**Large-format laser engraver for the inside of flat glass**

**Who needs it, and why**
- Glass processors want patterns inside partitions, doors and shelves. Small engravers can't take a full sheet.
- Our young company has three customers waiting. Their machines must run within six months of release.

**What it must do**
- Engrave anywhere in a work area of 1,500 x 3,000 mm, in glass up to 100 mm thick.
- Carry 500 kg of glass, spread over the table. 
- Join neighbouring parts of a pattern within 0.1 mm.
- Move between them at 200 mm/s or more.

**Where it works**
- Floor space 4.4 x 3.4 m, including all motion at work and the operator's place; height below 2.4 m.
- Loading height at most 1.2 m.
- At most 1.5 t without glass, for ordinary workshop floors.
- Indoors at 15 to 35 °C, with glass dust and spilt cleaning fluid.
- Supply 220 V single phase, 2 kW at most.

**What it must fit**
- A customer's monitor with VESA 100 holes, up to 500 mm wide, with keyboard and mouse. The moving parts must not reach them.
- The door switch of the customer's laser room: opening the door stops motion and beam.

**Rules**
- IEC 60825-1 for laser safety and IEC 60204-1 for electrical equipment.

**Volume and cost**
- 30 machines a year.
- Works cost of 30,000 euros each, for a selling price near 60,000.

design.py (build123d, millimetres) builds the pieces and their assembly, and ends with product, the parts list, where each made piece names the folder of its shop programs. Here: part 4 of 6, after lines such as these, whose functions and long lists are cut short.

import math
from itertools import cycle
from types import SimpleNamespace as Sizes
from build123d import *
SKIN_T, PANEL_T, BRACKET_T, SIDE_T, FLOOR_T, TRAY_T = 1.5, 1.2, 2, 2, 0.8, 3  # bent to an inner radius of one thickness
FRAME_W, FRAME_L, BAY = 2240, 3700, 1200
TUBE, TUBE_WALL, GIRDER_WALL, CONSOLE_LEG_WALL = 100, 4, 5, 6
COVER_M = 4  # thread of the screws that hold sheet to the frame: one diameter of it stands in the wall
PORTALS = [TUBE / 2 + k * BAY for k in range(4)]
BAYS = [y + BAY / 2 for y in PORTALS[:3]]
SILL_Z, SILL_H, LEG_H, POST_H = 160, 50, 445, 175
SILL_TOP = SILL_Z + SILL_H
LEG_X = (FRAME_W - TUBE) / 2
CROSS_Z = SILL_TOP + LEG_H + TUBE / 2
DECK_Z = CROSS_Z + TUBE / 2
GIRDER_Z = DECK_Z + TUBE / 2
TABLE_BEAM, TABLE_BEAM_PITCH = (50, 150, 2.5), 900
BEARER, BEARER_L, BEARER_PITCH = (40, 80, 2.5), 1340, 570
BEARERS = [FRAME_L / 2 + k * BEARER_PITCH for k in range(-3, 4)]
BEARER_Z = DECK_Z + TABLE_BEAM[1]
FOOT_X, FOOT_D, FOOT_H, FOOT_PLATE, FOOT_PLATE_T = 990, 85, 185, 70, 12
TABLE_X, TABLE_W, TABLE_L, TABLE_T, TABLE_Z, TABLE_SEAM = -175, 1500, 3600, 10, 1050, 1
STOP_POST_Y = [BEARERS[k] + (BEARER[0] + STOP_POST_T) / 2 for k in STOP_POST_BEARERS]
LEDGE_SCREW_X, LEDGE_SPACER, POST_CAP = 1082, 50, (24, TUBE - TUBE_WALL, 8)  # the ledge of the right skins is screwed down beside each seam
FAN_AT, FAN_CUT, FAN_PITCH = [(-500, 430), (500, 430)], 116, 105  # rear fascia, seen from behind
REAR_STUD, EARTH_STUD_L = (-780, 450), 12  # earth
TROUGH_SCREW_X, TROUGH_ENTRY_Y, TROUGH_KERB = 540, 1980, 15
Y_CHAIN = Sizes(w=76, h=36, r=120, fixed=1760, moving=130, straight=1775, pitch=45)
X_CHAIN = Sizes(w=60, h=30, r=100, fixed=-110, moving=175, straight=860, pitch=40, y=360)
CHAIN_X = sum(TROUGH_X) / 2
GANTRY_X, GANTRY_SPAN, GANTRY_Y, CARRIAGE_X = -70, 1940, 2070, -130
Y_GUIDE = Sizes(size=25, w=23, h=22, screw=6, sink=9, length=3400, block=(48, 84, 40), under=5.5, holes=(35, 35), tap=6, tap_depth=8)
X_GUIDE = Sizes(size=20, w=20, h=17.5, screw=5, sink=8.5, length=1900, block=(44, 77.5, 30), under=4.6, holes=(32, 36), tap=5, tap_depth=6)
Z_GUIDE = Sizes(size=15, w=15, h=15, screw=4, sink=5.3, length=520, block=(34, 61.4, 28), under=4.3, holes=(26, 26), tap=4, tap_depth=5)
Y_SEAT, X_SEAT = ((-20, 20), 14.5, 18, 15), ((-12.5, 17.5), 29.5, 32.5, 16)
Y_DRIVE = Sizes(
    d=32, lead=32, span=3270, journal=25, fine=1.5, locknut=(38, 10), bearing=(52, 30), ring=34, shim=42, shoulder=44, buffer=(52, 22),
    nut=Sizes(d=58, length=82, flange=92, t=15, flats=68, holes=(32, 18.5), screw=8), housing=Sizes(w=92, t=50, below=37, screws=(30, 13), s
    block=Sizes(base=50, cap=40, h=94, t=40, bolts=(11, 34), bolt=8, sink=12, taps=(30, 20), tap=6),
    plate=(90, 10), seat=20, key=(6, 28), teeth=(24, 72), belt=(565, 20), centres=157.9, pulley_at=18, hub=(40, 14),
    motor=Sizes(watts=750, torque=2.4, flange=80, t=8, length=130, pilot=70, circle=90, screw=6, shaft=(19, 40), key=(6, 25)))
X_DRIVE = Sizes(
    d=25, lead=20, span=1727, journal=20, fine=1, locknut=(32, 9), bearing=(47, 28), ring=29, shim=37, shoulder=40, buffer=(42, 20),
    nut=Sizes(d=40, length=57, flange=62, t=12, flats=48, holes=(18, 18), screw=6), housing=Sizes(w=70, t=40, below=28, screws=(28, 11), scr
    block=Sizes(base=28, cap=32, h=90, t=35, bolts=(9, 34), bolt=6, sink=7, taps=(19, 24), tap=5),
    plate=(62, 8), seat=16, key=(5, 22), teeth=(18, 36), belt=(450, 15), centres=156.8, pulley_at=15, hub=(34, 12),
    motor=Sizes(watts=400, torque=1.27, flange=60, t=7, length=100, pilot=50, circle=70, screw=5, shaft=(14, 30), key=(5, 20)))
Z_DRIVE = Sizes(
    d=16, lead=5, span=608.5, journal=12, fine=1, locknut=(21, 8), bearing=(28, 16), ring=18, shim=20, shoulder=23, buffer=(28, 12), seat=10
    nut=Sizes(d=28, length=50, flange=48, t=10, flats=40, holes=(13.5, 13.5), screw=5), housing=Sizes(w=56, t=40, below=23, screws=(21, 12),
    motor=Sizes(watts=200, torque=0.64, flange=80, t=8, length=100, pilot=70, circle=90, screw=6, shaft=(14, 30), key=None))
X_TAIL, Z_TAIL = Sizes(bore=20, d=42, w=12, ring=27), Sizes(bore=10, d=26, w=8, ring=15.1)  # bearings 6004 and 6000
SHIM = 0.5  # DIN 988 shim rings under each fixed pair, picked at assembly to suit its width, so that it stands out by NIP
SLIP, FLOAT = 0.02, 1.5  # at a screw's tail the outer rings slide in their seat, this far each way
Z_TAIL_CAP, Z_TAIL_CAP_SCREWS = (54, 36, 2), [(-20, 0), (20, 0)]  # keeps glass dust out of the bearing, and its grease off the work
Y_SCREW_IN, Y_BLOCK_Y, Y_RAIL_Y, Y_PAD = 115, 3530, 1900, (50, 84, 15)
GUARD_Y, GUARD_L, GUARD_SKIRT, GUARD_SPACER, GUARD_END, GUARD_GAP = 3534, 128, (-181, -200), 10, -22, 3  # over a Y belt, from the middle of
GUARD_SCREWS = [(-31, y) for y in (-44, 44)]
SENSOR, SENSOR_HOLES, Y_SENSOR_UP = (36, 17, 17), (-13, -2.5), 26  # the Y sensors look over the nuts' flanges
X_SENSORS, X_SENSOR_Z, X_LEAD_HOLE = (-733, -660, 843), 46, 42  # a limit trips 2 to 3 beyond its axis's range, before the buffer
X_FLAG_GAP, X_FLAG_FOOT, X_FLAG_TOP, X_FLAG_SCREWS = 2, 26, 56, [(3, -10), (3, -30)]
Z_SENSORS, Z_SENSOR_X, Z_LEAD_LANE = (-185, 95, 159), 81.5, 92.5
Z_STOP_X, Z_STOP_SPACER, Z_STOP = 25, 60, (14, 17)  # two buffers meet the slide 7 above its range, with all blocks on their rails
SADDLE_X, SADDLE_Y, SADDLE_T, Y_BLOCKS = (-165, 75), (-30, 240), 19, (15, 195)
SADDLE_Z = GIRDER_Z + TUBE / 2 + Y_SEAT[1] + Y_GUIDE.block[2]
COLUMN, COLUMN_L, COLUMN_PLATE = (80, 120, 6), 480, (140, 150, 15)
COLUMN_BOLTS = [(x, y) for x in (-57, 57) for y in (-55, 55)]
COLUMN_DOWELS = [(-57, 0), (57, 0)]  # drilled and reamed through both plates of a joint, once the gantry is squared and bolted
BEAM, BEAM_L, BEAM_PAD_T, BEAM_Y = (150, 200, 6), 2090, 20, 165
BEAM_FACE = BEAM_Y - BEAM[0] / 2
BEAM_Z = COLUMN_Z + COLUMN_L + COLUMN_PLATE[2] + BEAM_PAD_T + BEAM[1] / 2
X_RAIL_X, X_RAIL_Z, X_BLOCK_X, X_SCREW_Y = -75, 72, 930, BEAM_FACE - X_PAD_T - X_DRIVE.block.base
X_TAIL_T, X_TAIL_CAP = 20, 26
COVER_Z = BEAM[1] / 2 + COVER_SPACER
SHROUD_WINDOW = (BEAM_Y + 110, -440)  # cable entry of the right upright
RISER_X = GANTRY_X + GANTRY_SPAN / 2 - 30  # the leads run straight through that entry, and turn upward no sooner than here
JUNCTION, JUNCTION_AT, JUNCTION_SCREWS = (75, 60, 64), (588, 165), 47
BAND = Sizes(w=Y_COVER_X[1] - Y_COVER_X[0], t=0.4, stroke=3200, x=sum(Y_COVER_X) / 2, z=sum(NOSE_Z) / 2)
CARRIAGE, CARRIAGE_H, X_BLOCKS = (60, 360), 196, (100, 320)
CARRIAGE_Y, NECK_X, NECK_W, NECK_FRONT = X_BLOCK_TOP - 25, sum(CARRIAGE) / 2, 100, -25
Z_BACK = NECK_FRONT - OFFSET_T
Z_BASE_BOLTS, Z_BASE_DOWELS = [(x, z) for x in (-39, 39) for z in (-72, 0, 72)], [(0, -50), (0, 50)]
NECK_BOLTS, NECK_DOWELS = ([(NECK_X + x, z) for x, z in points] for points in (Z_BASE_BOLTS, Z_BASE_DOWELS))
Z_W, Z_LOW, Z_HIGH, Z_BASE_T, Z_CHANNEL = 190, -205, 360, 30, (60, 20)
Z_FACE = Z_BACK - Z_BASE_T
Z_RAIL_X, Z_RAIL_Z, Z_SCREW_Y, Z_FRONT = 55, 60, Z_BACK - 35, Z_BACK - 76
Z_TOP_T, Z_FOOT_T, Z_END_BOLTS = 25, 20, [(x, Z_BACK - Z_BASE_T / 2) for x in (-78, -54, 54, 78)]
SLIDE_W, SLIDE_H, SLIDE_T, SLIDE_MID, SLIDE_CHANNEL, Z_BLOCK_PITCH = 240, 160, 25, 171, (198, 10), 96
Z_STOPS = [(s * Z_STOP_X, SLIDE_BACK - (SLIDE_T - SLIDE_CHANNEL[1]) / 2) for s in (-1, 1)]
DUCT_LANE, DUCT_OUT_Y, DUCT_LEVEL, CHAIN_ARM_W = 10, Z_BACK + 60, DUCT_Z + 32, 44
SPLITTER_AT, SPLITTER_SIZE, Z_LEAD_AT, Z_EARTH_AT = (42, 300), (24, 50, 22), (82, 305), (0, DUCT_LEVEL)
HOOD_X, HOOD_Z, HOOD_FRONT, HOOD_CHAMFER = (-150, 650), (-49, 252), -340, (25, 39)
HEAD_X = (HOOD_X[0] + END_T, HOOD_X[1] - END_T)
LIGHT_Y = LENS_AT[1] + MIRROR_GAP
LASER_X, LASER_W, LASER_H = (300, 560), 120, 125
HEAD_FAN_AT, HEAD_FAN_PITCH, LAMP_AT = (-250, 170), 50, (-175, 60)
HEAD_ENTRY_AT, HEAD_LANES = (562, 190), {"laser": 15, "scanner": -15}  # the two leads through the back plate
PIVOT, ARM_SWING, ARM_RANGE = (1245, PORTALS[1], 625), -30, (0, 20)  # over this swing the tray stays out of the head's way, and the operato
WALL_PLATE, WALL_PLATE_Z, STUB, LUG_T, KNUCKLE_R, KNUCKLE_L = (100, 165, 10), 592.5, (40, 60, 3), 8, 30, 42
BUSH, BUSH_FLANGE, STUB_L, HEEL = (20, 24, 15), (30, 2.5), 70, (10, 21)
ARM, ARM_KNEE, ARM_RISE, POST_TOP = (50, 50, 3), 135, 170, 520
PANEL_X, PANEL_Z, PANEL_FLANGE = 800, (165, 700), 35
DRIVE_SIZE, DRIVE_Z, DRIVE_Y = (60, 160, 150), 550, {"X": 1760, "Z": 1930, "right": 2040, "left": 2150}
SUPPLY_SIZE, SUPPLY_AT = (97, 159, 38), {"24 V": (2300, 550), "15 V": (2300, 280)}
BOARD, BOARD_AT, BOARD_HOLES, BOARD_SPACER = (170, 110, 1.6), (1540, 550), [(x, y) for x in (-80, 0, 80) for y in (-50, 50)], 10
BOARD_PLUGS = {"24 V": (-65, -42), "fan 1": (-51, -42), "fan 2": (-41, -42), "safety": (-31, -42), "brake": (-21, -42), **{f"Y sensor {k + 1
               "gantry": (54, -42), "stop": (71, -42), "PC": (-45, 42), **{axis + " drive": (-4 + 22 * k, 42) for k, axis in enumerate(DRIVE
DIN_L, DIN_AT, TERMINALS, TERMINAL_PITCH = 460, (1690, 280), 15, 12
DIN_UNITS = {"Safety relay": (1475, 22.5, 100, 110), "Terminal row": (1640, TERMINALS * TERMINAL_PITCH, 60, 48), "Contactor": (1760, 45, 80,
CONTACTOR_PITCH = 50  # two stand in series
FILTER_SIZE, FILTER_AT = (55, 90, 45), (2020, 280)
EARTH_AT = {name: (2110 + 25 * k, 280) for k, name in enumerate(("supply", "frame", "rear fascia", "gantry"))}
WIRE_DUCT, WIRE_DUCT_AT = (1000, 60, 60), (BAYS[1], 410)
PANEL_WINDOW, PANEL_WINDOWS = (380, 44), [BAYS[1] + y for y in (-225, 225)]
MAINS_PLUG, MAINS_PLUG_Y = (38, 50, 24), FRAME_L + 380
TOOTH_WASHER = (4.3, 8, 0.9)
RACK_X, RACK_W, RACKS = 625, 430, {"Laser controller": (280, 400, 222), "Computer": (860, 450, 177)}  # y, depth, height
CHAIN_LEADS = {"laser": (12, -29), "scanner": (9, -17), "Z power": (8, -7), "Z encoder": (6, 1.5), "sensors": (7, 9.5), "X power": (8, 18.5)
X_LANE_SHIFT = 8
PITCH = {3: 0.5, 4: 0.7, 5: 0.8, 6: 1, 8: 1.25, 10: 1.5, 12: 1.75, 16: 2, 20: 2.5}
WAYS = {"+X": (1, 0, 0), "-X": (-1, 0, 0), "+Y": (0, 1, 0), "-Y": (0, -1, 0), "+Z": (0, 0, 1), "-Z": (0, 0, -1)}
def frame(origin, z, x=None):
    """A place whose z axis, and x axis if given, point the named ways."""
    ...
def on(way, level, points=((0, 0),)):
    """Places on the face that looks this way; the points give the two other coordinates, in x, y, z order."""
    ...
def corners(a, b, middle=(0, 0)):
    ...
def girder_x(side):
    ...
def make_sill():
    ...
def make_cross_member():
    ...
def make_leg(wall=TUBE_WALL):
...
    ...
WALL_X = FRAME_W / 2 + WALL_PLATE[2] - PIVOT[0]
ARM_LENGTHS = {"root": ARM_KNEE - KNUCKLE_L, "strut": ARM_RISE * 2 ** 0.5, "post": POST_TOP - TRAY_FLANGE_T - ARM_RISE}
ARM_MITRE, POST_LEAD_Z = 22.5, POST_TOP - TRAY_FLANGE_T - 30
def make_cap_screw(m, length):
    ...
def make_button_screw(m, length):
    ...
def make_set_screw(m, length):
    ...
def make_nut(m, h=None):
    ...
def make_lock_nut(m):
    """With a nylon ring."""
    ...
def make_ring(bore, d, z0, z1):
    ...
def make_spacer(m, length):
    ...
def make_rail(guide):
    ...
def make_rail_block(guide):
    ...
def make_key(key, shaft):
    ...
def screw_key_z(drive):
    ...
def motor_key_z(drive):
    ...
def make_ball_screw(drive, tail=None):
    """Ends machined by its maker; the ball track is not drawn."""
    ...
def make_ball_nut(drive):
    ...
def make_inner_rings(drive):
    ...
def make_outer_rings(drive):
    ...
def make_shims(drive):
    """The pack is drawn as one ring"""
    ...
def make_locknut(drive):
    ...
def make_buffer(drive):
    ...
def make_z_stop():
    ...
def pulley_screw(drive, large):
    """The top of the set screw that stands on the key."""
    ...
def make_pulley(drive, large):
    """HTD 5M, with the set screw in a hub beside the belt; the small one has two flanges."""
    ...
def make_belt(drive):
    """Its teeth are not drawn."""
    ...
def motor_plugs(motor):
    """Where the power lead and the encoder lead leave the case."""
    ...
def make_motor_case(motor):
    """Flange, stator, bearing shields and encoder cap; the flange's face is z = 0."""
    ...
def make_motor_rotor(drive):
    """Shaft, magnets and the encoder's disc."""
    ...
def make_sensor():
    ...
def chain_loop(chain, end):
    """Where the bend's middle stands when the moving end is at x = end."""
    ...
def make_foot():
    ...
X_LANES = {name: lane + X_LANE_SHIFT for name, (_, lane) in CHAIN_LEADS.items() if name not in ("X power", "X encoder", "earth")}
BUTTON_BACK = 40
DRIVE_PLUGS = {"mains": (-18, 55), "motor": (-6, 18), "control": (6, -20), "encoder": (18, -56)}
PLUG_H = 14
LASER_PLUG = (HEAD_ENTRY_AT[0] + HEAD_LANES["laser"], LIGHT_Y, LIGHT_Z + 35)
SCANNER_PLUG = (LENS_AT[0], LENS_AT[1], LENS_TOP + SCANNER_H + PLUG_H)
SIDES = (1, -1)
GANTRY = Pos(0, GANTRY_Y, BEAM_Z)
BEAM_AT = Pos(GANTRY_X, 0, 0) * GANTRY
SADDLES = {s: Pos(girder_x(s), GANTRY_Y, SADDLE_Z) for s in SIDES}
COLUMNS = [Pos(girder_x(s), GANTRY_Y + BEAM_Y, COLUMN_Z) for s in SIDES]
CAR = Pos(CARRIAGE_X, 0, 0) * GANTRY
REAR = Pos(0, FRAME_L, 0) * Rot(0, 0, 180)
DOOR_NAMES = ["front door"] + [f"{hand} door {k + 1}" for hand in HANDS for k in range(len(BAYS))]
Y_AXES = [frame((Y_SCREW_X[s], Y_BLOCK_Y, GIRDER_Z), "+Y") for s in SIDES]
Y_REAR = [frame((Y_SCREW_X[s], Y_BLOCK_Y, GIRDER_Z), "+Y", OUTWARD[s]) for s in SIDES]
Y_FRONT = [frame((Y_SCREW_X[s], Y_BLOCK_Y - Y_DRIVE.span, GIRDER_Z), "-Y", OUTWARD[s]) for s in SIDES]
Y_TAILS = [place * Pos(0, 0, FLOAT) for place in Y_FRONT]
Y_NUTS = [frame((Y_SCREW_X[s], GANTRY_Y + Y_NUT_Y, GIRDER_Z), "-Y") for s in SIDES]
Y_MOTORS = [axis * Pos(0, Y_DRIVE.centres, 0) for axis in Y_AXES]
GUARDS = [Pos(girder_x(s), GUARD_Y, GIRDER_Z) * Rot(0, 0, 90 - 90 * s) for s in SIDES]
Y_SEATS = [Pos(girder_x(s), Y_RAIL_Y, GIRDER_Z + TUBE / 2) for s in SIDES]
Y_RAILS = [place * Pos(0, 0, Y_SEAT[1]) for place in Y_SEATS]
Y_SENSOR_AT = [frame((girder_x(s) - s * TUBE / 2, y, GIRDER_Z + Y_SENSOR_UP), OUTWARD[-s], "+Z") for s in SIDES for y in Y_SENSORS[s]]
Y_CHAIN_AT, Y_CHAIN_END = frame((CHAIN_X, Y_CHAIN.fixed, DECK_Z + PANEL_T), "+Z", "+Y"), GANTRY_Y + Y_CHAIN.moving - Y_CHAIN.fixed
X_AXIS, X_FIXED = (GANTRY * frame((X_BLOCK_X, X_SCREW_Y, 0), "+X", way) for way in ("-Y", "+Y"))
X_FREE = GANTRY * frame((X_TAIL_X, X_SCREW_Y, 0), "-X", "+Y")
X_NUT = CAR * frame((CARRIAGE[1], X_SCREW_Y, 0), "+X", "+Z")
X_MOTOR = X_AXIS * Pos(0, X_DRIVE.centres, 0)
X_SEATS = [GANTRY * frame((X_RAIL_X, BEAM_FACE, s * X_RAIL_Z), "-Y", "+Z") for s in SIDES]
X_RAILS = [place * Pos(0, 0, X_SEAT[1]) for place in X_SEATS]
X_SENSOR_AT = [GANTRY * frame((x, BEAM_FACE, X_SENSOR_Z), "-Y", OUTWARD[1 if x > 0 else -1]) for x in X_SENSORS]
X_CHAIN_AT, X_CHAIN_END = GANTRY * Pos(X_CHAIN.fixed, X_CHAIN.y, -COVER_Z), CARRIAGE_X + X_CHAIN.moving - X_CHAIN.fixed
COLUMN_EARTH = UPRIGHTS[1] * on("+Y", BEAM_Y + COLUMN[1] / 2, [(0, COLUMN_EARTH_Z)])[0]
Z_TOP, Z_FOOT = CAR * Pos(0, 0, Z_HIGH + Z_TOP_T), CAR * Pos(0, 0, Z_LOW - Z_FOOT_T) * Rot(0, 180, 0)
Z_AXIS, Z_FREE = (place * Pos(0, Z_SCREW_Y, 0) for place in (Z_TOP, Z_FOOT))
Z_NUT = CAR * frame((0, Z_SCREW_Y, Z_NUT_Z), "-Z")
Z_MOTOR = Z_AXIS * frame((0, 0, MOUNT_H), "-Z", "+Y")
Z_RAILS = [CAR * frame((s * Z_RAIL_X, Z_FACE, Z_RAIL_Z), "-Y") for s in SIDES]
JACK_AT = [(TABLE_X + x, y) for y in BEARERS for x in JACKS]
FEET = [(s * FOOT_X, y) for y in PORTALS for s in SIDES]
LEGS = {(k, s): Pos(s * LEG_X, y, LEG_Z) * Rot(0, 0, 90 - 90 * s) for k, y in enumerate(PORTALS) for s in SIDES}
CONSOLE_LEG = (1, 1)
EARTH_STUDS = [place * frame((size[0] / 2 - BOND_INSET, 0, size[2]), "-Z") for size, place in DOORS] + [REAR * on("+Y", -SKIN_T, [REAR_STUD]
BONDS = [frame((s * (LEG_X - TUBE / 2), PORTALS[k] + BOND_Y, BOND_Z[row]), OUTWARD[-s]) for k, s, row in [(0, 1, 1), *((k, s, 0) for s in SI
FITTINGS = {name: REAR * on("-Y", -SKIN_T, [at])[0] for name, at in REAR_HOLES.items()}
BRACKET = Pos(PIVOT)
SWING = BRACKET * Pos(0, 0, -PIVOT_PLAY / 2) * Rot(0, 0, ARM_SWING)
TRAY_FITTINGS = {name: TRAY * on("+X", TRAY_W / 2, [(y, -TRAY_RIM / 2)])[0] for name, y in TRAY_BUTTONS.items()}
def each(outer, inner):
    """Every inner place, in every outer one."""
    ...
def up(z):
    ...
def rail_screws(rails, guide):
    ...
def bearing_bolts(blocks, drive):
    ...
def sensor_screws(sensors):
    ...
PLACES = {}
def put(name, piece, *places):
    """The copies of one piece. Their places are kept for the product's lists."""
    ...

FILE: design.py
# ======== Words of the product's lists
STEEL, SHEET, GALVANISED, ALUMINIUM = "mild steel S235", "steel DC01", "galvanised steel DX51D", "aluminium 6061-T6"
FREE_CUTTING, ACETAL = "free-cutting steel 11SMnPb30", "acetal (POM)"
GREY, ORANGE, BLACKENED, ANODISED, BLACK_ANODISED = "#2e323c paint", "#f0602a paint", "blackened steel", "aluminium", "black anodised aluminium"


def xyz(point):
    return [round(v, 3) for v in point]


def spot(place, point=(0, 0, 0)):
    return xyz((place * Pos(point)).position)


def made(folder, material, finish, **more):
    return {"folder": folder, "material": material, "finish": finish, **more}


def bought(name, finish, grams, **more):
    return {"bought": name, "finish": finish, "grams": grams, **more}


def standard(name, finish=None):
    return {"bought": name, **({"finish": finish} if finish else {})}


def thread(male, d, place, length, pitch=None):
    return {"male": male, "d": d, "pitch": pitch or PITCH[d], "from": spot(place), "to": spot(place, (0, 0, -length))}


def taps(m, places, depth):
    return [thread(False, m, place, depth) for place in places]


def shims(drive):
    d = drive.bearing[0]
    return bought(f"shim rings DIN 988 {drive.shim} x {d}, 0.1 to 0.5 thick", "steel", round((d * d - drive.shim ** 2) * SHIM / 160))


def spacer(m, length):
    return bought(f"hexagon spacer M{m} x {length}, male and female", "zinc steel", round(m * m * length / 70), threads=[thread(True, m, up(0), m + 3), thread(False, m, up(length), m + 4)])


BUTTON_THREAD = [thread(True, 22, up(0), 18, 1.5)]
BUTTON_NUT = bought("panel nut M22 x 1.5", "black plastic", 4, threads=[thread(False, 22, up(5), 5, 1.5)])
ROLL_UP_COVER = f"roll-up way cover of coated cloth, {BAND.w} wide, stroke {BAND.stroke}, self-winding with a pull of 25 to 50 N, with case and end bar"


def every(*names):
    """All copies of these pieces; a name with its number stands for itself."""
    return [copy for name in names for copy in ([f"{name}-{k + 1}" for k in range(len(PLACES[name]))] if name in PLACES else [name])]


def share(name, k, shares):
    """The k-th of so many equal shares of a piece's copies."""
    copies = every(name)
    return copies[k * len(copies) // shares:(k + 1) * len(copies) // shares]


def place_of(copy):
    name, _, number = copy.rpartition("-")
    return PLACES[name][int(number) - 1]


def fit(way, travel, *names):
    return {"put": every(*names), "from": list(WAYS[way]) if isinstance(way, str) else xyz(way), "travel": travel}


def bring(copies, *path):
    """A step of several straight moves, counted from the place outward."""
    return {"put": copies, "path": [xyz(move) for move in path]}


def drive_in(travel, *names, toward=1):
    """Steps that bring screws, nuts and the like along their own axes."""
    ways = {}
    for copy in every(*names):
        ways.setdefault(tuple(xyz(Plane(place_of(copy)).z_dir * toward + Vector(0, 0, 0))), []).append(copy)
    return [fit(way, travel, *copies) for way, copies in ways.items()]


def unit(name, steps, way, travel):
    """A group that is built aside, and then fitted."""
    return [{"group": name, "steps": steps}, fit(way, travel, "@" + name)]


def first(*names):
    return {"put": every(*names)}


def pairs(a, b, how):
    """Joins two lists of copies in turn; the shorter list's copies take several each."""
    a, b = (every(v) if isinstance(v, str) else v for v in (a, b))
    count = max(len(a), len(b))
    return [[a[k * len(a) // count], b[k * len(b) // count], how] for k in range(count)]


def hinge(name, on_body, place, **more):
    return {"name": name, "type": "hinge", "on": on_body, "moves": name, "at": spot(place), "axis": xyz(Plane(place).z_dir), **more}


# ======== Cables
POWER, SIGNAL, EARTH = "black rubber", "dark grey plastic", "#7fb030 plastic"
DUCT_LANES = cycle([(PANEL_X + x, WIRE_DUCT_AT[1] + z) for x in (12, 24, 36, 48) for z in (-13, 0, 13)])
TRAY_LANE_Z, UNDER_CROSS_Z, REAR_LANE_Y = SILL_TOP + 10, CROSS_Z - TUBE / 2 - 6, PORTALS[3] - TUBE / 2 - 8


def lead(d, finish, *runs):
    """A cable along runs of corners, each run on one body. A corner is rounded to 3.5 diameters, or to its fourth number."""
    path = [(body, Vector(*p[:3]), p[3] if len(p) > 3 else 3.5 * d) for body, points in runs for p in points]
    path = path[:1] + [b for a, b in zip(path, path[1:]) if (b[1] - a[1]).length > 0.5]
    legs = [b[1] - a[1] for a, b in zip(path, path[1:])]
    room = [leg.length if k in (0, len(legs) - 1) else leg.length / 2 for k, leg in enumerate(legs)]
    through = [(*path[0][:2], legs[0])]
    for k, (body, corner, r) in enumerate(path[1:-1]):
        back = min(r * math.tan(math.radians(legs[k].get_angle(legs[k + 1])) / 2), room[k], room[k + 1])
        through += [(body, corner - legs[k].normalized() * back, legs[k]), (body, corner + legs[k + 1].normalized() * back, legs[k + 1])]
    through.append((*path[-1][:2], legs[-1]))
    through = through[:1] + [b for a, b in zip(through, through[1:]) if (b[1] - a[1]).length > 0.5]
    return {"d": d, "finish": finish, "through": [[body, xyz(point), xyz(way.normalized())] for body, point, way in through]}


def spots(place, *points):
    return [[*spot(place, p[:3]), *p[3:]] for p in points]


def terminal(at, depth, offset):
    return PANEL_X + depth, at[0] + offset[0], at[1] + offset[1]


def drive_plug(axis, plug):
    return terminal((DRIVE_Y[axis], DRIVE_Z), DRIVE_SIZE[2] + PLUG_H, DRIVE_PLUGS[plug])


def din_terminal(name, along):
    y, _, h, depth = DIN_UNITS[name]
    return terminal((y, DIN_AT[1]), depth * 5 / 6, (along, h * 5 / 12))


def contactor_terminal(k, along):
    return din_terminal("Contactor", k * CONTACTOR_PITCH + along)


def row_terminal(k):
    return din_terminal("Terminal row", TERMINAL_PITCH * (k - (TERMINALS - 1) / 2))


def supply_terminal(name, along):
    return terminal(SUPPLY_AT[name], SUPPLY_SIZE[2] + PLUG_H, (along, 0))


def filter_terminal(along):
    return terminal(FILTER_AT, FILTER_SIZE[2] + PLUG_H, (along, 0))


def board_plug(name):
    return terminal(BOARD_AT, BOARD_SPACER + BOARD[2], BOARD_PLUGS[name])


def rack_socket(name, x):
    y, depth, h = RACKS[name]
    return x, y + depth / 2 + PLUG_H, SILL_TOP + SKIN_T + h - 40


def into_duct(end, lane):
    """From a terminal on the panel into the wiring duct; the farther from the duct, the wider the bow."""
    (x, y, z), (lane_x, lane_z) = end, lane
    out = max(x, PANEL_X + WIRE_DUCT[2]) + 32 + abs(z - WIRE_DUCT_AT[1]) / 6
    return [end, (out, y, z), (out, y, lane_z), (lane_x, y, lane_z)]


def panel_wire(d, finish, a, b):
    lane = next(DUCT_LANES)
    return lead(d, finish, ("frame", into_duct(a, lane) + into_duct(b, lane)[::-1]))


def behind_panel(end, x):
    """From a terminal through the nearer of the panel's two windows."""
    lane = next(DUCT_LANES)
    middle = min(PANEL_WINDOWS, key=lambda y: abs(y - end[1]))
    y = end[1] if abs(end[1] - middle) < PANEL_WINDOW[0] / 2 - 10 else middle
    return into_duct(end, lane) + [(lane[0], y, lane[1]), (x, y, lane[1])]


def along_tray(end, x, to):
    way = behind_panel(end, x)
    return way + [(x, way[-1][1], TRAY_LANE_Z), (x, to, TRAY_LANE_Z)]


def to_rear(d, finish, end, x, goal):
    level = TRAY_LANE_Z + 50
    return lead(d, finish, ("frame", along_tray(end, x, REAR_LANE_Y) + [(x, REAR_LANE_Y, level), (goal[0], REAR_LANE_Y, level), (goal[0], REAR_LANE_Y, goal[2]), goal]))


def to_rack(end, name, x):
    """The laser controller's leads pass over the computer."""
    way, socket = behind_panel(end, x), rack_socket(name, x)
    level = socket[2] + 70 * (name == "Laser controller")
    return way + [(x, PORTALS[1] + 60, way[-1][2]), (x, PORTALS[1] - 60, level), (x, socket[1] + 50, level), (x, socket[1] + 50, socket[2]), socket]


def motor_lead(place, motor, k, out):
    """The last straight into the power plug (0) or the encoder plug (1)."""
    x, y, z = motor_plugs(motor)[k]
    return spots(place, (x, y + out, z), (x, y, z))


def y_chain_runs(name, source):
    """Up through the trough's floor, round the Y chain and into the right upright."""
    lane, c = CHAIN_LEADS[name][1], Y_CHAIN
    x, low = CHAIN_X + lane, DECK_Z + PANEL_T + c.h / 2
    turn, y = c.fixed + chain_loop(c, Y_CHAIN_END) - c.r, GANTRY_Y + SHROUD_WINDOW[0] + lane
    entry = [(x, TROUGH_ENTRY_Y, UNDER_CROSS_Z), (x, TROUGH_ENTRY_Y, low + 40), (x, TROUGH_ENTRY_Y - 90, low + 40), (x, c.fixed + 40, low)]
    return [("frame", source + entry + [(x, turn, low, c.r), (x, turn, low + 2 * c.r, c.r)]),
            ("gantry", [(x, GANTRY_Y + c.moving, low + 2 * c.r), (x, y, low + 2 * c.r), (x, y, BEAM_Z + SHROUD_WINDOW[1])])]


def up_the_upright(name, x, z):
    y = SHROUD_WINDOW[0] + CHAIN_LEADS[name][1]
    return spots(GANTRY, (max(x, RISER_X), y, SHROUD_WINDOW[1]), (x, y, z))


def x_chain_runs(name, start_x):
    """Along the bottom cover, round the X chain and up into the duct over the beam."""
    lane, c = X_LANES[name], X_CHAIN
    y, low, turn = c.y + lane, c.h / 2 - COVER_Z, c.fixed + chain_loop(c, X_CHAIN_END) - c.r
    return [("gantry", spots(GANTRY, (start_x, y, low), (turn, y, low, c.r), (turn, y, low + 2 * c.r, c.r))),
            ("carriage", spots(CAR, (c.moving - 40, y, low + 2 * c.r), (c.moving + 60, y, low + 2 * c.r), (c.moving + 60, y, DUCT_LEVEL), (duct_lane(name), y, DUCT_LEVEL)))]


def duct_lane(name):
    return DUCT_LANE - X_LANES[name]


def to_carriage(name, finish, source, *beyond):
    """In the upright the lead rises at a slant to its lane of the X chain, clear of the column's head plate."""
    (d, lane), x = CHAIN_LEADS[name], RISER_X
    rise = spots(GANTRY, (x, SHROUD_WINDOW[0] + lane, SHROUD_WINDOW[1]), (x, X_CHAIN.y + X_LANES[name], X_CHAIN.h / 2 - COVER_Z))
    return lead(d, finish, *y_chain_runs(name, source), ("gantry", rise), *x_chain_runs(name, girder_x(1) - 400), *beyond)


def to_head(name, rack, down_x, loop_y, plug):
    """The loop behind the hood takes up the travel of Z."""
    out_y, hole = DUCT_OUT_Y + HEAD_LANES[name], (HEAD_ENTRY_AT[0] + HEAD_LANES[name], HEAD_ENTRY_AT[1])
    x, y, z = rack_socket(rack, CHAIN_X + CHAIN_LEADS[name][1])
    source = [(x, y, z), (x, y + 60, z), (x, y + 60, z + 100), (x, TROUGH_ENTRY_Y, z + 100)]
    return to_carriage(name, POWER, source,
                       ("carriage", spots(CAR, (duct_lane(name), out_y, DUCT_LEVEL), (down_x, out_y, DUCT_LEVEL), (down_x, loop_y, DUCT_LEVEL), (down_x, loop_y, 0, 150))),
                       ("head", spots(CAR, (hole[0], loop_y, 0, 150), (hole[0], loop_y, hole[1]), (hole[0], plug[1], hole[1]), (*plug[:2], hole[1]), plug)))


def mains_cables():
    inlet, isolator = (spot(FITTINGS[name], (0, 0, -BUTTON_BACK)) for name in ("inlet", "isolator"))
    (x, y, z), top = inlet, isolator[2]
    cord = [(x, MAINS_PLUG_Y, MAINS_PLUG[2] / 2), (x, y + 200, MAINS_PLUG[2] / 2), (x, y + 200, z), (x, y - 80, z), (x, y - 80, top - 5), (x, y, top - 5)]
    feed = along_tray(din_terminal("Breaker", 9), 725, y - 110) + [(725, y - 110, top - 60), (x - 50, y - 110, top + 5), (x, y - 60, top + 5), (x, y, top + 5)]
    return [lead(9, POWER, ("frame", cord)), lead(9, POWER, ("frame", feed)),
            panel_wire(7, POWER, din_terminal("Breaker", -9), filter_terminal(-12)), panel_wire(7, POWER, filter_terminal(12), row_terminal(14)),
            panel_wire(7, POWER, row_terminal(13), contactor_terminal(0, -14)), panel_wire(7, POWER, contactor_terminal(0, 0), contactor_terminal(1, -14)),
            panel_wire(7, POWER, contactor_terminal(1, 0), row_terminal(4)),
            *[panel_wire(7, POWER, row_terminal(5 + k), drive_plug(axis, "mains")) for k, axis in enumerate(DRIVE_Y)],
            *[panel_wire(6, POWER, row_terminal(k), supply_terminal(name, 32)) for k, name in ((12, "24 V"), (10, "15 V"))],
            lead(7, POWER, ("frame", to_rack(row_terminal(9), "Laser controller", 750))), lead(7, POWER, ("frame", to_rack(row_terminal(11), "Computer", 738)))]


def earth_cables():
    head, tip = (0, 0, COVER_M + TOOTH_WASHER[2]), (0, 0, EARTH_STUD_L)
    screw = {name: terminal(at, 5, (0, 0)) for name, at in EARTH_AT.items()}
    to_frame, to_fascia, to_column = spot(BONDS[-1], head), spot(EARTH_STUDS[-1], tip), spot(COLUMN_EARTH, head)
    lane, y = CHAIN_X + CHAIN_LEADS["earth"][1], GANTRY_Y + SHROUD_WINDOW[0] + CHAIN_LEADS["earth"][1]
    cables = [panel_wire(4, EARTH, row_terminal(3), screw["supply"]),
              lead(4, EARTH, ("frame", [screw["frame"], (970, *screw["frame"][1:]), (970, to_frame[1], screw["frame"][2]), (970, *to_frame[1:]), to_frame])),
              to_rear(4, EARTH, screw["rear fascia"], 600, to_fascia),
              lead(4, EARTH, *y_chain_runs("earth", behind_panel(screw["gantry"], lane)), ("gantry", [(to_column[0], y, to_column[2]), to_column]))]
    back, low = X_CHAIN.y + CHAIN_LEADS["Z earth"][1] + X_LANE_SHIFT, X_CHAIN.h / 2 - COVER_Z
    cables.append(lead(4, EARTH, ("gantry", [to_column, (to_column[0], to_column[1] + 20, to_column[2] + 40), *spots(GANTRY, (girder_x(1), back, -300), (girder_x(1), back, low))]),
                       *x_chain_runs("Z earth", girder_x(1) - 400),
                       ("carriage", spots(CAR, (duct_lane("Z earth"), 120, DUCT_LEVEL), (Z_EARTH_AT[0], 40, DUCT_LEVEL), (Z_EARTH_AT[0], Z_BACK + head[2], DUCT_LEVEL)))))
    for name, stud, bond in zip(DOOR_NAMES, EARTH_STUDS, BONDS):  # each strap hangs in a loop, so that its door can open
        end, before = spot(bond, head), spot(bond, (0, 0, 22))
        inside = spot(stud, (0, 0, 160))
        cables.append(lead(3, EARTH, (name, spots(stud, tip, (0, 0, 45))), ("frame", [inside, (*inside[:2], end[2] - 70), (before[0], before[1] + 60, end[2] - 70), before, end])))
    return cables


def control_cables():
    gate = [rack_socket(name, 500) for name in ("Computer", "Laser controller")]
    over = gate[1][2] + 50
    return [panel_wire(5, SIGNAL, supply_terminal("24 V", -32), row_terminal(2)), panel_wire(5, SIGNAL, row_terminal(1), board_plug("24 V")),
            panel_wire(4, SIGNAL, row_terminal(0), din_terminal("Safety relay", -7.5)), panel_wire(4, SIGNAL, din_terminal("Safety relay", 10), board_plug("stop")),
            *[panel_wire(4, SIGNAL, din_terminal("Safety relay", 2.5 * (k - 1)), contactor_terminal(k, 14)) for k in range(2)],
            panel_wire(4, SIGNAL, din_terminal("Safety relay", 2.5), board_plug("safety")), panel_wire(4, SIGNAL, board_plug("brake"), terminal((DRIVE_Y["Z"], DRIVE_Z), DRIVE_SIZE[2] + PLUG_H, (0, 28))),
            *[panel_wire(5, SIGNAL, board_plug(axis + " drive"), drive_plug(axis, "control")) for axis in DRIVE_Y],
            lead(9, SIGNAL, ("frame", to_rack(board_plug("PC"), "Computer", 700))), lead(6, SIGNAL, ("frame", to_rack(supply_terminal("15 V", -32), "Computer", 686))),
            lead(6, SIGNAL, ("frame", [gate[0], *[(x, y + 40, level) for (x, y, z), level in zip(gate[:1] * 2 + gate[1:] * 2, (gate[0][2], over, over, gate[1][2]))], gate[1]]))]


def tray_fitting(name, y=0):
    return spots(TRAY_FITTINGS[name], (0, y, -BUTTON_BACK - 30), (0, y, -BUTTON_BACK))


def to_console(d, finish, source, z, goal):
    """Through leg and stub, in a loop round the pivot, and up the arm; z is its lane in the grommets."""
    stub, root, post = WALL_X + STUB_L / 2, KNUCKLE_L + ARM_LENGTHS["root"] / 2, ARM_KNEE + ARM_RISE
    return lead(d, finish, ("frame", source + [(source[-1][0], PIVOT[1], PIVOT[2] + z), *spots(BRACKET, (stub, 0, z), (stub, -110, z))]),
                ("console", spots(SWING, (root, -120, z), (root, 0, z), (ARM_KNEE, 0, z), (post - z, 0, ARM_RISE), (post - z, 0, POST_LEAD_Z + z), (post + 70, 0, POST_LEAD_Z + z)) + goal))


def stop_cables():
    stop, socket = (spot(FITTINGS[name], (0, 0, -BUTTON_BACK)) for name in ("stop", "socket"))
    fans = [spot(REAR, (x + 50, 38, z - 35)) for x, z in FAN_AT]
    relay = din_terminal("Safety relay", 7.5)
    return [to_rear(5, SIGNAL, din_terminal("Safety relay", -5), 560, stop), to_rear(5, SIGNAL, din_terminal("Safety relay", 5), 570, socket),
            *[to_rear(5, SIGNAL, board_plug(f"fan {k + 1}"), 580 + 6 * k, fan) for k, fan in enumerate(fans)],
            to_console(6, POWER, [relay, (FOOT_X, *relay[1:]), (FOOT_X, PIVOT[1], relay[2])], -7.5, tray_fitting("stop", 4)),
            *[lead(4, POWER, ("console", tray_fitting(a, -4)[::-1] + tray_fitting(b, 4))) for a, b in (("stop", "key"), ("key", "reset"))]]


def console_cables():
    cables = []
    for k, (name, d, z) in enumerate((("video", 6, -1.5), ("USB", 4.5, 4), ("12 V", 4, 8.5))):
        x, y, level = rack_socket("Computer", 790 - 12 * k)
        cables.append(to_console(d, POWER, [(x, y, level), (x, y + 50, level), (x, y + 50, PIVOT[2] + z)], z, tray_fitting(name)))
    return cables


def y_cables():
    cables = []
    for side, (hand, place) in enumerate(zip(("right", "left"), Y_MOTORS)):
        for k, (plug, d, finish) in enumerate((("motor", 9, POWER), ("encoder", 6, SIGNAL))):
            x, last = 710 - 24 * side - 12 * k, motor_lead(place, Y_DRIVE.motor, k, 80)
            y, level = (PORTALS[3] - 25 - 14 * k, UNDER_CROSS_Z) if side else last[0][1:]
            across = [(last[0][0] + 160, y, level), (last[0][0] + 160, y, last[0][2])] * side
            cables.append(lead(d, finish, ("frame", along_tray(drive_plug(hand, plug), x, y) + [(x, y, level)] + across + last)))
    for k, place in enumerate(Y_SENSOR_AT):
        x, y, z = spot(place, (-SENSOR[0] / 2, 0, SENSOR[2] / 2))
        way, cross = behind_panel(board_plug(f"Y sensor {k + 1}"), 756 - 6 * k), PORTALS[1 + (x > 0)] - 8 * k
        level, behind, above = UNDER_CROSS_Z - 5 * (k == 1), PORTALS[2] + TUBE - 8 * k, DECK_Z + 20 + 6 * k
        last = [(x, behind, level), (x, behind, above), (x, y, above)] if x > 0 and y < behind else [(x, y, level)]  # over the drip trays, along the girder
        cables.append(lead(4, POWER, ("frame", way + [(*way[-1][:2], level), (way[-1][0], cross, level), (x, cross, level), *last, (x, y, z)])))
    return cables


def gantry_cables():
    cables, box = [], (GANTRY_X + JUNCTION_AT[0], JUNCTION_AT[1])
    terminals, under_cover = COVER_Z + PANEL_T + 35, BEAM[1] / 2 + 8
    for k, (name, plug, finish) in enumerate((("X power", "motor", POWER), ("X encoder", "encoder", SIGNAL))):
        last = motor_lead(X_MOTOR, X_DRIVE.motor, k, 70 - 30 * k)
        x, source = girder_x(1) - 70 + 14 * k, behind_panel(drive_plug("X", plug), CHAIN_X + CHAIN_LEADS[name][1])
        cables.append(lead(CHAIN_LEADS[name][0], finish, *y_chain_runs(name, source), ("gantry", up_the_upright(name, x, last[0][2] - BEAM_Z) + [(x, *last[0][1:])] + last)))
    for k, ((hole, _), place) in enumerate(zip(X_LEAD_HOLES, X_SENSOR_AT)):
        y = box[1] + 5 * (k - 1)
        cables.append(lead(4, POWER, ("gantry", spots(place, (-SENSOR[0] / 2, 0, SENSOR[2] / 2)) + spots(
            GANTRY, (hole, BEAM_FACE - SENSOR[2] / 2, X_SENSOR_Z), (hole, y, X_SENSOR_Z), (box[0], y, X_SENSOR_Z), (box[0], y, terminals)))))
    d, lane = CHAIN_LEADS["sensors"]
    into_box = lambda x: spots(GANTRY, (x, SHROUD_WINDOW[0] + lane, under_cover), (x, box[1], under_cover), (x, box[1], terminals))
    cables.append(lead(d, SIGNAL, *y_chain_runs("sensors", behind_panel(board_plug("gantry"), CHAIN_X + lane)), ("gantry", up_the_upright("sensors", girder_x(1) - 10, under_cover) + into_box(box[0] + 13))))
    cables.append(lead(d, SIGNAL, ("gantry", into_box(box[0] - 13)[::-1] + spots(GANTRY, (box[0] - 13, X_CHAIN.y + lane + X_LANE_SHIFT, X_CHAIN.h / 2 - COVER_Z))), *x_chain_runs("sensors", box[0] - 200),
                       ("carriage", spots(CAR, (duct_lane("sensors"), 70, DUCT_LEVEL), (SPLITTER_AT[0], 25, SPLITTER_AT[1]), (SPLITTER_AT[0], Z_BACK + SPLITTER_SIZE[2], SPLITTER_AT[1])))))
    return cables


def carriage_cables():
    cables = []
    for k, (name, plug, finish) in enumerate((("Z power", "motor", POWER), ("Z encoder", "encoder", SIGNAL))):
        source = behind_panel(drive_plug("Z", plug), CHAIN_X + CHAIN_LEADS[name][1])
        cables.append(to_carriage(name, finish, source, ("carriage", spots(CAR, (duct_lane(name), 70 + 20 * k, DUCT_LEVEL)) + motor_lead(Z_MOTOR, Z_DRIVE.motor, k, 32))))
    for k, z in enumerate(Z_SENSORS):
        x, level, y, top = Z_LEAD_AT[0] - 3.5 * (k - 1), Z_LEAD_AT[1], Z_FACE - SENSOR[2] / 2, z + SENSOR[0] / 2
        lane = (Z_LEAD_LANE, y + 4 - 4 * k)
        past = [(Z_SENSOR_X, y, top + 5), (*lane, top + 22), (*lane, level - 70)] if z < Z_SENSORS[-1] else [(Z_SENSOR_X, y, level - 70)]
        cables.append(lead(3, POWER, ("carriage", spots(CAR, (Z_SENSOR_X, y, top), *past, (x, y - 4, level - 40), (x, y - 4, level), (x, Z_BACK + 11 + 4 * k, level), (SPLITTER_AT[0] + SPLITTER_SIZE[0] / 2, Z_BACK + 11 + 4 * k, level)))))
    aux, lamp = (LASER_X[1], LIGHT_Y), (HOOD_X[1] - BUTTON_BACK, *LAMP_AT)
    fan = (HEAD_X[1] - 25, HEAD_FAN_AT[0] - 26, HEAD_FAN_AT[1] - 17)
    return cables + [
        to_head("laser", "Laser controller", 185, Z_BACK - 25, LASER_PLUG), to_head("scanner", "Computer", 145, Z_BACK - 48, SCANNER_PLUG),
        *[lead(3, POWER, ("head", spots(CAR, (aux[0], aux[1] + side, 10), (595, aux[1] + side, 10), (595, *goal[1:]), goal))) for side, goal in ((40, lamp), (-40, fan))]]


if __name__ == "__main__":
    assembly = Compound(children=[
        # bed frame
        *put("Sill", make_sill(), [Pos(0, y, SILL_Z + SILL_H / 2) for y in PORTALS]),  # Sill
        *put("Stringer", make_stringer(), [Pos(s * LEG_X, y, SILL_Z + SILL_H / 2) for y in BAYS for s in SIDES]),  # Stringer
        *put("Leg", make_leg(), [place for where, place in LEGS.items() if where != CONSOLE_LEG]),  # Leg
        *put("Console leg", make_console_leg(), LEGS[CONSOLE_LEG]),  # Console leg
        *put("Skin post", make_skin_post(), [Pos((FRAME_W - SILL_H) / 2, y, DECK_Z + POST_H / 2) for y in PORTALS]),  # Skin post
        *put("Post cap", make_post_cap(), [Pos(LEDGE_SCREW_X, y, DECK_Z + POST_H) for y in PORTALS]),  # Post cap
        *put("Cross member", make_cross_member(), [Pos(0, y, CROSS_Z) for y in PORTALS]),  # Cross member
        *put("Right girder", make_right_girder(), Pos(girder_x(1), FRAME_L / 2, GIRDER_Z)),  # Right girder
        *put("Left girder", make_left_girder(), Pos(girder_x(-1), FRAME_L / 2, GIRDER_Z)),  # Left girder
        *put("Table beam", make_table_beam(), [Pos(TABLE_X + s * TABLE_BEAM_PITCH / 2, FRAME_L / 2, DECK_Z + TABLE_BEAM[1] / 2) for s in SIDES]),  # Table beam
        *put("Bearer", make_bearer(), [Pos(TABLE_X, y, BEARER_Z + BEARER[1] / 2) for y in BEARERS]),  # Bearer
        *put("Foot plate", make_foot_plate(), on("+Z", SILL_Z - FOOT_PLATE_T, FEET)),  # Foot plate
        *put("Jack plate", make_jack_plate(), on("+Z", BEARER_Z + BEARER[1], JACK_AT)),  # Jack plate
        *put("Stop post", make_stop_post(), [Pos(0, y, 0) for y in STOP_POST_Y]),  # Stop post
        *put("Y rail seat", make_y_rail_seat(), each(Y_SEATS, seat_bars(Y_GUIDE, Y_SEAT))),  # Y rail seat
        *put("Bearing pad", make_bearing_pad(), each(Y_REAR + Y_TAILS, frame((Y_DRIVE.block.base + Y_PAD[2], 0, -Y_DRIVE.block.t / 2), "-X", "+Z"))),  # Bearing pad
        *put("Foot", make_foot(), on("+Z", 0, FEET)),  # Foot
        *put("Foot nut", make_nut(20), on("-Z", SILL_Z - FOOT_PLATE_T, FEET)),  # Foot nut
        # Y axis
        *put("Y rail", make_rail(Y_GUIDE), Y_RAILS),  # Y rail

        *put("Y rail block", make_rail_block(Y_GUIDE), [Pos(girder_x(s), GANTRY_Y + y, SADDLE_Z - Y_GUIDE.block[2]) for s in SIDES for y in Y_BLOCKS]),  # Y rail block
        *put("Y rail screw", make_cap_screw(6, 25), rail_screws(Y_RAILS, Y_GUIDE)),  # Y rail screw
        *put("Y screw", make_ball_screw(Y_DRIVE), Y_AXES),  # Y screw
        *put("Y ball nut", make_ball_nut(Y_DRIVE), Y_NUTS),  # Y ball nut
        *put("Y nut housing", make_y_nut_housing(), Y_NUTS),  # Y nut housing
        *put("Y shims", make_shims(Y_DRIVE), Y_REAR),  # Y shims
        *put("Y bearing inner", make_inner_rings(Y_DRIVE), Y_REAR + Y_FRONT),  # Y bearing inner
        *put("Y bearing outer", make_outer_rings(Y_DRIVE), Y_REAR + Y_FRONT),  # Y bearing outer
        *put("Y locknut", make_locknut(Y_DRIVE), Y_REAR + Y_FRONT),  # Y locknut
        *put("Y buffer", make_buffer(Y_DRIVE), each(Y_REAR + Y_TAILS, up(-Y_DRIVE.block.t - 1))),  # Y buffer
        *put("Y nut screw", make_cap_screw(8, 30), each(Y_NUTS, on("+Z", Y_DRIVE.nut.t, corners(*Y_DRIVE.nut.holes)))),  # Y nut screw
        *put("Y bearing block", make_y_bearing_block(), Y_REAR),  # Y bearing block
        *put("Y tail block", make_y_tail_block(), Y_TAILS),  # Y tail block
        *put("Y bearing bolt", make_cap_screw(8, 90), bearing_bolts(Y_REAR + Y_TAILS, Y_DRIVE)),  # Y bearing bolt
        *put("Bearing cap", make_bearing_cap(), Y_TAILS),  # Bearing cap
        *put("Y cap screw", make_cap_screw(6, 20), each(Y_REAR + Y_TAILS, on("+Z", Y_DRIVE.plate[1], corners(*Y_DRIVE.block.taps)))),  # Y cap screw
        *put("Y motor", make_motor_case(Y_DRIVE.motor), Y_MOTORS),  # Y motor
        *put("Y rotor", make_motor_rotor(Y_DRIVE), Y_MOTORS),  # Y rotor
        *put("Y motor plate", make_y_motor_plate(), Y_AXES),  # Y motor plate
        *put("Y motor screw", make_cap_screw(6, 25), each(Y_MOTORS, on("-Z", -Y_DRIVE.motor.t, motor_bolts(Y_DRIVE.motor)))),  # Y motor screw
        *put("Y motor nut", make_lock_nut(6), each(Y_MOTORS, on("+Z", Y_DRIVE.plate[1], motor_bolts(Y_DRIVE.motor)))),  # Y motor nut
        *put("Y screw key", make_key(Y_DRIVE.key, Y_DRIVE.seat), each(Y_AXES, up(screw_key_z(Y_DRIVE)))),  # Y screw key
        *put("Y screw pulley", make_pulley(Y_DRIVE, True), each(Y_AXES, up(Y_DRIVE.pulley_at))),  # Y screw pulley
        *put("Y screw set screw", make_set_screw(4, 4), each(Y_AXES, up(Y_DRIVE.pulley_at) * pulley_screw(Y_DRIVE, True))),  # Y screw set screw
        *put("Y motor key", make_key(Y_DRIVE.motor.key, Y_DRIVE.motor.shaft[0]), each(Y_MOTORS, up(motor_key_z(Y_DRIVE)))),  # Y motor key
        *put("Y motor pulley", make_pulley(Y_DRIVE, False), each(Y_MOTORS, up(Y_DRIVE.pulley_at))),  # Y motor pulley
        *put("Y motor set screw", make_set_screw(4, 4), each(Y_MOTORS, up(Y_DRIVE.pulley_at) * pulley_screw(Y_DRIVE, False))),  # Y motor set screw
        *put("Y belt", make_belt(Y_DRIVE), each(Y_AXES, up(Y_DRIVE.pulley_at + 2))),  # Y belt
        *put("Guard spacer", make_spacer(5, GUARD_SPACER), each(GUARDS, on("+Z", TUBE / 2, GUARD_SCREWS))),  # Guard spacer
        *put("Belt guard", make_belt_guard(), GUARDS[0]),  # Belt guard
        *put("Left belt guard", make_left_belt_guard(), GUARDS[1]),  # Left belt guard
        *put("Guard screw", make_button_screw(5, 8), each(GUARDS, on("+Z", TUBE / 2 + GUARD_SPACER + PANEL_T, GUARD_SCREWS))),  # Guard screw
        *put("Y sensor", make_sensor(), Y_SENSOR_AT),  # Y sensor
        *put("Y sensor screw", make_cap_screw(3, 20), sensor_screws(Y_SENSOR_AT)),  # Y sensor screw
        # gantry
        *put("Right saddle", make_right_saddle(), SADDLES[1]),  # Right saddle
        *put("Left saddle", make_left_saddle(), SADDLES[-1]),  # Left saddle
        *put("Y block screw", make_cap_screw(6, 20), *(each(SADDLES[s], on("+Z", SADDLE_T - 7, saddle_holes(s)["blocks"])) for s in SIDES)),  # Y block screw
        *put("Y housing screw", make_cap_screw(8, 25), *(each(SADDLES[s], on("+Z", SADDLE_T - 9, saddle_holes(s)["nut"])) for s in SIDES)),  # Y housing screw
        *put("Column foot", make_column_foot(), each(COLUMNS, up(-COLUMN_PLATE[2]))),  # Column foot
        *put("Column", make_column(), each(COLUMNS, up(COLUMN_L / 2))),  # Column
        *put("Column head", make_column_head(), each(COLUMNS, up(COLUMN_L))),  # Column head
        *put("Beam pad", make_beam_pad(), each(COLUMNS, up(COLUMN_L + COLUMN_PLATE[2]))),  # Beam pad
        *put("Beam", make_beam(), BEAM_AT * Pos(0, BEAM_Y, 0)),  # Beam
        *put("X rail seat", make_x_rail_seat(), each(X_SEATS, seat_bars(X_GUIDE, X_SEAT))),  # X rail seat
        *put("X bearing pad", make_x_bearing_pad(), GANTRY * frame((X_BLOCK_X - X_DRIVE.block.t / 2, BEAM_FACE, 0), "-Y")),  # X bearing pad
        *put("X tail pad", make_x_tail_pad(), GANTRY * frame((X_TAIL_X + X_TAIL_T / 2, BEAM_FACE, 0), "-Y")),  # X tail pad
        *put("Column bolt", make_cap_screw(10, 30), each(COLUMNS, on("+Z", 0, COLUMN_BOLTS))),  # Column bolt
        *put("Beam bolt", make_cap_screw(12, 30), each(COLUMNS, on("-Z", COLUMN_L, COLUMN_BOLTS))),  # Beam bolt
        *put("Column dowel", make_ring(0, 8, 0, 30), each(COLUMNS, on("-Z", 0, COLUMN_DOWELS))),  # Column dowel
        *put("Beam dowel", make_ring(0, 8, 0, 30), each(COLUMNS, on("+Z", COLUMN_L, COLUMN_DOWELS))),  # Beam dowel
        # X axis
        *put("X rail", make_rail(X_GUIDE), X_RAILS),  # X rail
        *put("X rail block", make_rail_block(X_GUIDE), [CAR * frame((x, BEAM_FACE - X_SEAT[1], s * X_RAIL_Z), "-Y", "+Z") for s in SIDES for x in X_BLOCKS]),  # X rail block
        *put("X rail screw", make_cap_screw(5, 20), rail_screws(X_RAILS, X_GUIDE)),  # X rail screw
        *put("X screw", make_ball_screw(X_DRIVE, X_TAIL), X_AXIS),  # X screw
        *put("X ball nut", make_ball_nut(X_DRIVE), X_NUT),  # X ball nut
        *put("X nut housing", make_x_nut_housing(), X_NUT),  # X nut housing
        *put("X shims", make_shims(X_DRIVE), X_FIXED),  # X shims
        *put("X bearing inner", make_inner_rings(X_DRIVE), X_FIXED),  # X bearing inner
        *put("X bearing outer", make_outer_rings(X_DRIVE), X_FIXED),  # X bearing outer
        *put("X locknut", make_locknut(X_DRIVE), X_FIXED),  # X locknut
        *put("X buffer", make_buffer(X_DRIVE), X_FIXED * up(-X_DRIVE.block.t - 1), X_FREE * up(-X_TAIL_T - 1)),  # X buffer
        *put("X nut screw", make_cap_screw(6, 20), each(X_NUT, on("+Z", X_DRIVE.nut.t, corners(*X_DRIVE.nut.holes)))),  # X nut screw
        *put("X bearing block", make_x_bearing_block(), X_FIXED),  # X bearing block
        *put("X bearing bolt", make_cap_screw(6, 65), bearing_bolts(X_FIXED, X_DRIVE)),  # X bearing bolt
        *put("X cap screw", make_cap_screw(5, 16), each(X_FIXED, on("+Z", X_DRIVE.plate[1], corners(*X_DRIVE.block.taps)))),  # X cap screw
        *put("X tail block", make_x_tail_block(), X_FREE),  # X tail block
        *put("X tail bolt", make_cap_screw(6, 60), each(X_FREE, on("-X", 6.5 - X_TAIL_CAP, block_bolts(X_DRIVE, X_TAIL_T)))),  # X tail bolt
        *put("X tail inner", make_ring(X_TAIL.bore, X_TAIL.ring, 0, X_TAIL.w), X_FREE * up(-X_TAIL.w)),  # X tail inner
        *put("X tail outer", make_ring(X_TAIL.ring + 0.1, X_TAIL.d, 0, X_TAIL.w), X_FREE * up(-X_TAIL.w)),  # X tail outer
        *put("X motor", make_motor_case(X_DRIVE.motor), X_MOTOR),  # X motor
        *put("X rotor", make_motor_rotor(X_DRIVE), X_MOTOR),  # X rotor
        *put("X motor plate", make_x_motor_plate(), X_AXIS),  # X motor plate
        *put("X motor screw", make_cap_screw(5, 25), each(X_MOTOR, on("-Z", -X_DRIVE.motor.t, motor_bolts(X_DRIVE.motor)))),  # X motor screw
        *put("X motor nut", make_lock_nut(5), each(X_MOTOR, on("+Z", X_DRIVE.plate[1], motor_bolts(X_DRIVE.motor)))),  # X motor nut
        *put("X screw key", make_key(X_DRIVE.key, X_DRIVE.seat), each(X_AXIS, up(screw_key_z(X_DRIVE)))),  # X screw key
        *put("X screw pulley", make_pulley(X_DRIVE, True), each(X_AXIS, up(X_DRIVE.pulley_at))),  # X screw pulley
        *put("X screw set screw", make_set_screw(4, 4), each(X_AXIS, up(X_DRIVE.pulley_at) * pulley_screw(X_DRIVE, True))),  # X screw set screw
        *put("X motor key", make_key(X_DRIVE.motor.key, X_DRIVE.motor.shaft[0]), each(X_MOTOR, up(motor_key_z(X_DRIVE)))),  # X motor key
        *put("X motor pulley", make_pulley(X_DRIVE, False), each(X_MOTOR, up(X_DRIVE.pulley_at))),  # X motor pulley
        *put("X motor set screw", make_set_screw(4, 4), each(X_MOTOR, up(X_DRIVE.pulley_at) * pulley_screw(X_DRIVE, False))),  # X motor set screw
        *put("X belt", make_belt(X_DRIVE), each(X_AXIS, up(X_DRIVE.pulley_at + 2))),  # X belt
        *put("X sensor", make_sensor(), X_SENSOR_AT),  # X sensor
        *put("X sensor screw", make_cap_screw(3, 20), sensor_screws(X_SENSOR_AT)),  # X sensor screw
        *put("X flag", make_x_flag(), X_NUT),  # X flag
        *put("X flag screw", make_button_screw(4, 8), each(X_NUT, on("+X", X_DRIVE.housing.w / 2 + BRACKET_T, X_FLAG_SCREWS))),  # X flag screw
        # carriage and Z axis
        *put("Carriage", make_carriage(), CAR),  # Carriage
        *put("X block screw", make_cap_screw(5, 20), each(CAR, on("-Y", CARRIAGE_Y + 10, carriage_holes()["blocks"]))),  # X block screw
        *put("X housing screw", make_cap_screw(6, 25), each(CAR, on("-Y", CARRIAGE_Y + 10, carriage_holes()["nut"]))),  # X housing screw
        *put("Neck", make_neck(), CAR),  # Neck
        *put("Offset plate", make_offset_plate(), CAR),  # Offset plate
        *put("Neck bolt", make_cap_screw(6, 60), each(CAR, on("-Y", Z_BACK + 7, NECK_BOLTS))),  # Neck bolt
        *put("Neck dowel", make_ring(0, 6, 0, 60), each(CAR, on("+Y", Z_BACK + 10, NECK_DOWELS))),  # Neck dowel
        *put("Z base", make_z_base(), CAR),  # Z base
        *put("Z base bolt", make_cap_screw(6, 35), each(CAR, on("-Y", Z_FACE + 7, Z_BASE_BOLTS))),  # Z base bolt
        *put("Z base dowel", make_ring(0, 6, 0, 24), each(CAR, on("+Y", Z_FACE + Z_CHANNEL[1], Z_BASE_DOWELS))),  # Z base dowel
        *put("Z rail", make_rail(Z_GUIDE), Z_RAILS),  # Z rail
        *put("Z rail block", make_rail_block(Z_GUIDE), each(Z_RAILS, [Pos(0, SLIDE_MID - Z_RAIL_Z + s * Z_BLOCK_PITCH / 2, 0) for s in SIDES])),  # Z rail block
        *put("Z rail screw", make_cap_screw(4, 16), rail_screws(Z_RAILS, Z_GUIDE)),  # Z rail screw
        *put("Z screw", make_ball_screw(Z_DRIVE, Z_TAIL), Z_AXIS),  # Z screw
        *put("Z ball nut", make_ball_nut(Z_DRIVE), Z_NUT),  # Z ball nut
        *put("Z nut housing", make_z_nut_housing(), Z_NUT),  # Z nut housing
        *put("Z shims", make_shims(Z_DRIVE), Z_AXIS),  # Z shims
        *put("Z bearing inner", make_inner_rings(Z_DRIVE), Z_AXIS),  # Z bearing inner
        *put("Z bearing outer", make_outer_rings(Z_DRIVE), Z_AXIS),  # Z bearing outer
        *put("Z locknut", make_locknut(Z_DRIVE), Z_AXIS),  # Z locknut
        *put("Z buffer", make_buffer(Z_DRIVE), Z_FREE * up(-Z_FOOT_T - 1)),  # Z buffer
        *put("Z nut screw", make_cap_screw(5, 20), each(Z_NUT, on("+Z", Z_DRIVE.nut.t, corners(*Z_DRIVE.nut.holes)))),  # Z nut screw
        *put("Z top plate", make_z_top_plate(), Z_TOP),  # Z top plate
        *put("Z foot plate", make_z_foot_plate(), Z_FOOT),  # Z foot plate
        *put("Z stop spacer", make_spacer(5, Z_STOP_SPACER), each(CAR, on("-Z", Z_HIGH, Z_STOPS))),  # Z stop spacer
        *put("Z stop", make_z_stop(), each(CAR, on("-Z", Z_HIGH - Z_STOP_SPACER, Z_STOPS))),  # Z stop
        *put("Z end screw", make_cap_screw(6, 25), each(Z_TOP, on("+Z", 13 - Z_TOP_T, Z_END_BOLTS)), each(Z_FOOT, on("+Z", 13 - Z_FOOT_T, Z_END_BOLTS))),  # Z end screw
        *put("Z tail inner", make_ring(Z_TAIL.bore, Z_TAIL.ring, 0, Z_TAIL.w), Z_FREE * up(-Z_TAIL.w - FLOAT)),  # Z tail inner
        *put("Z tail outer", make_ring(Z_TAIL.ring + 0.1, Z_TAIL.d, 0, Z_TAIL.w), Z_FREE * up(-Z_TAIL.w - FLOAT)),  # Z tail outer
        *put("Z tail cap", make_z_tail_cap(), Z_FREE),  # Z tail cap
        *put("Z tail screw", make_button_screw(4, 8), each(Z_FREE, on("+Z", Z_TAIL_CAP[2], Z_TAIL_CAP_SCREWS))),  # Z tail screw
        *put("Motor mount", make_motor_mount(), Z_AXIS),  # Motor mount
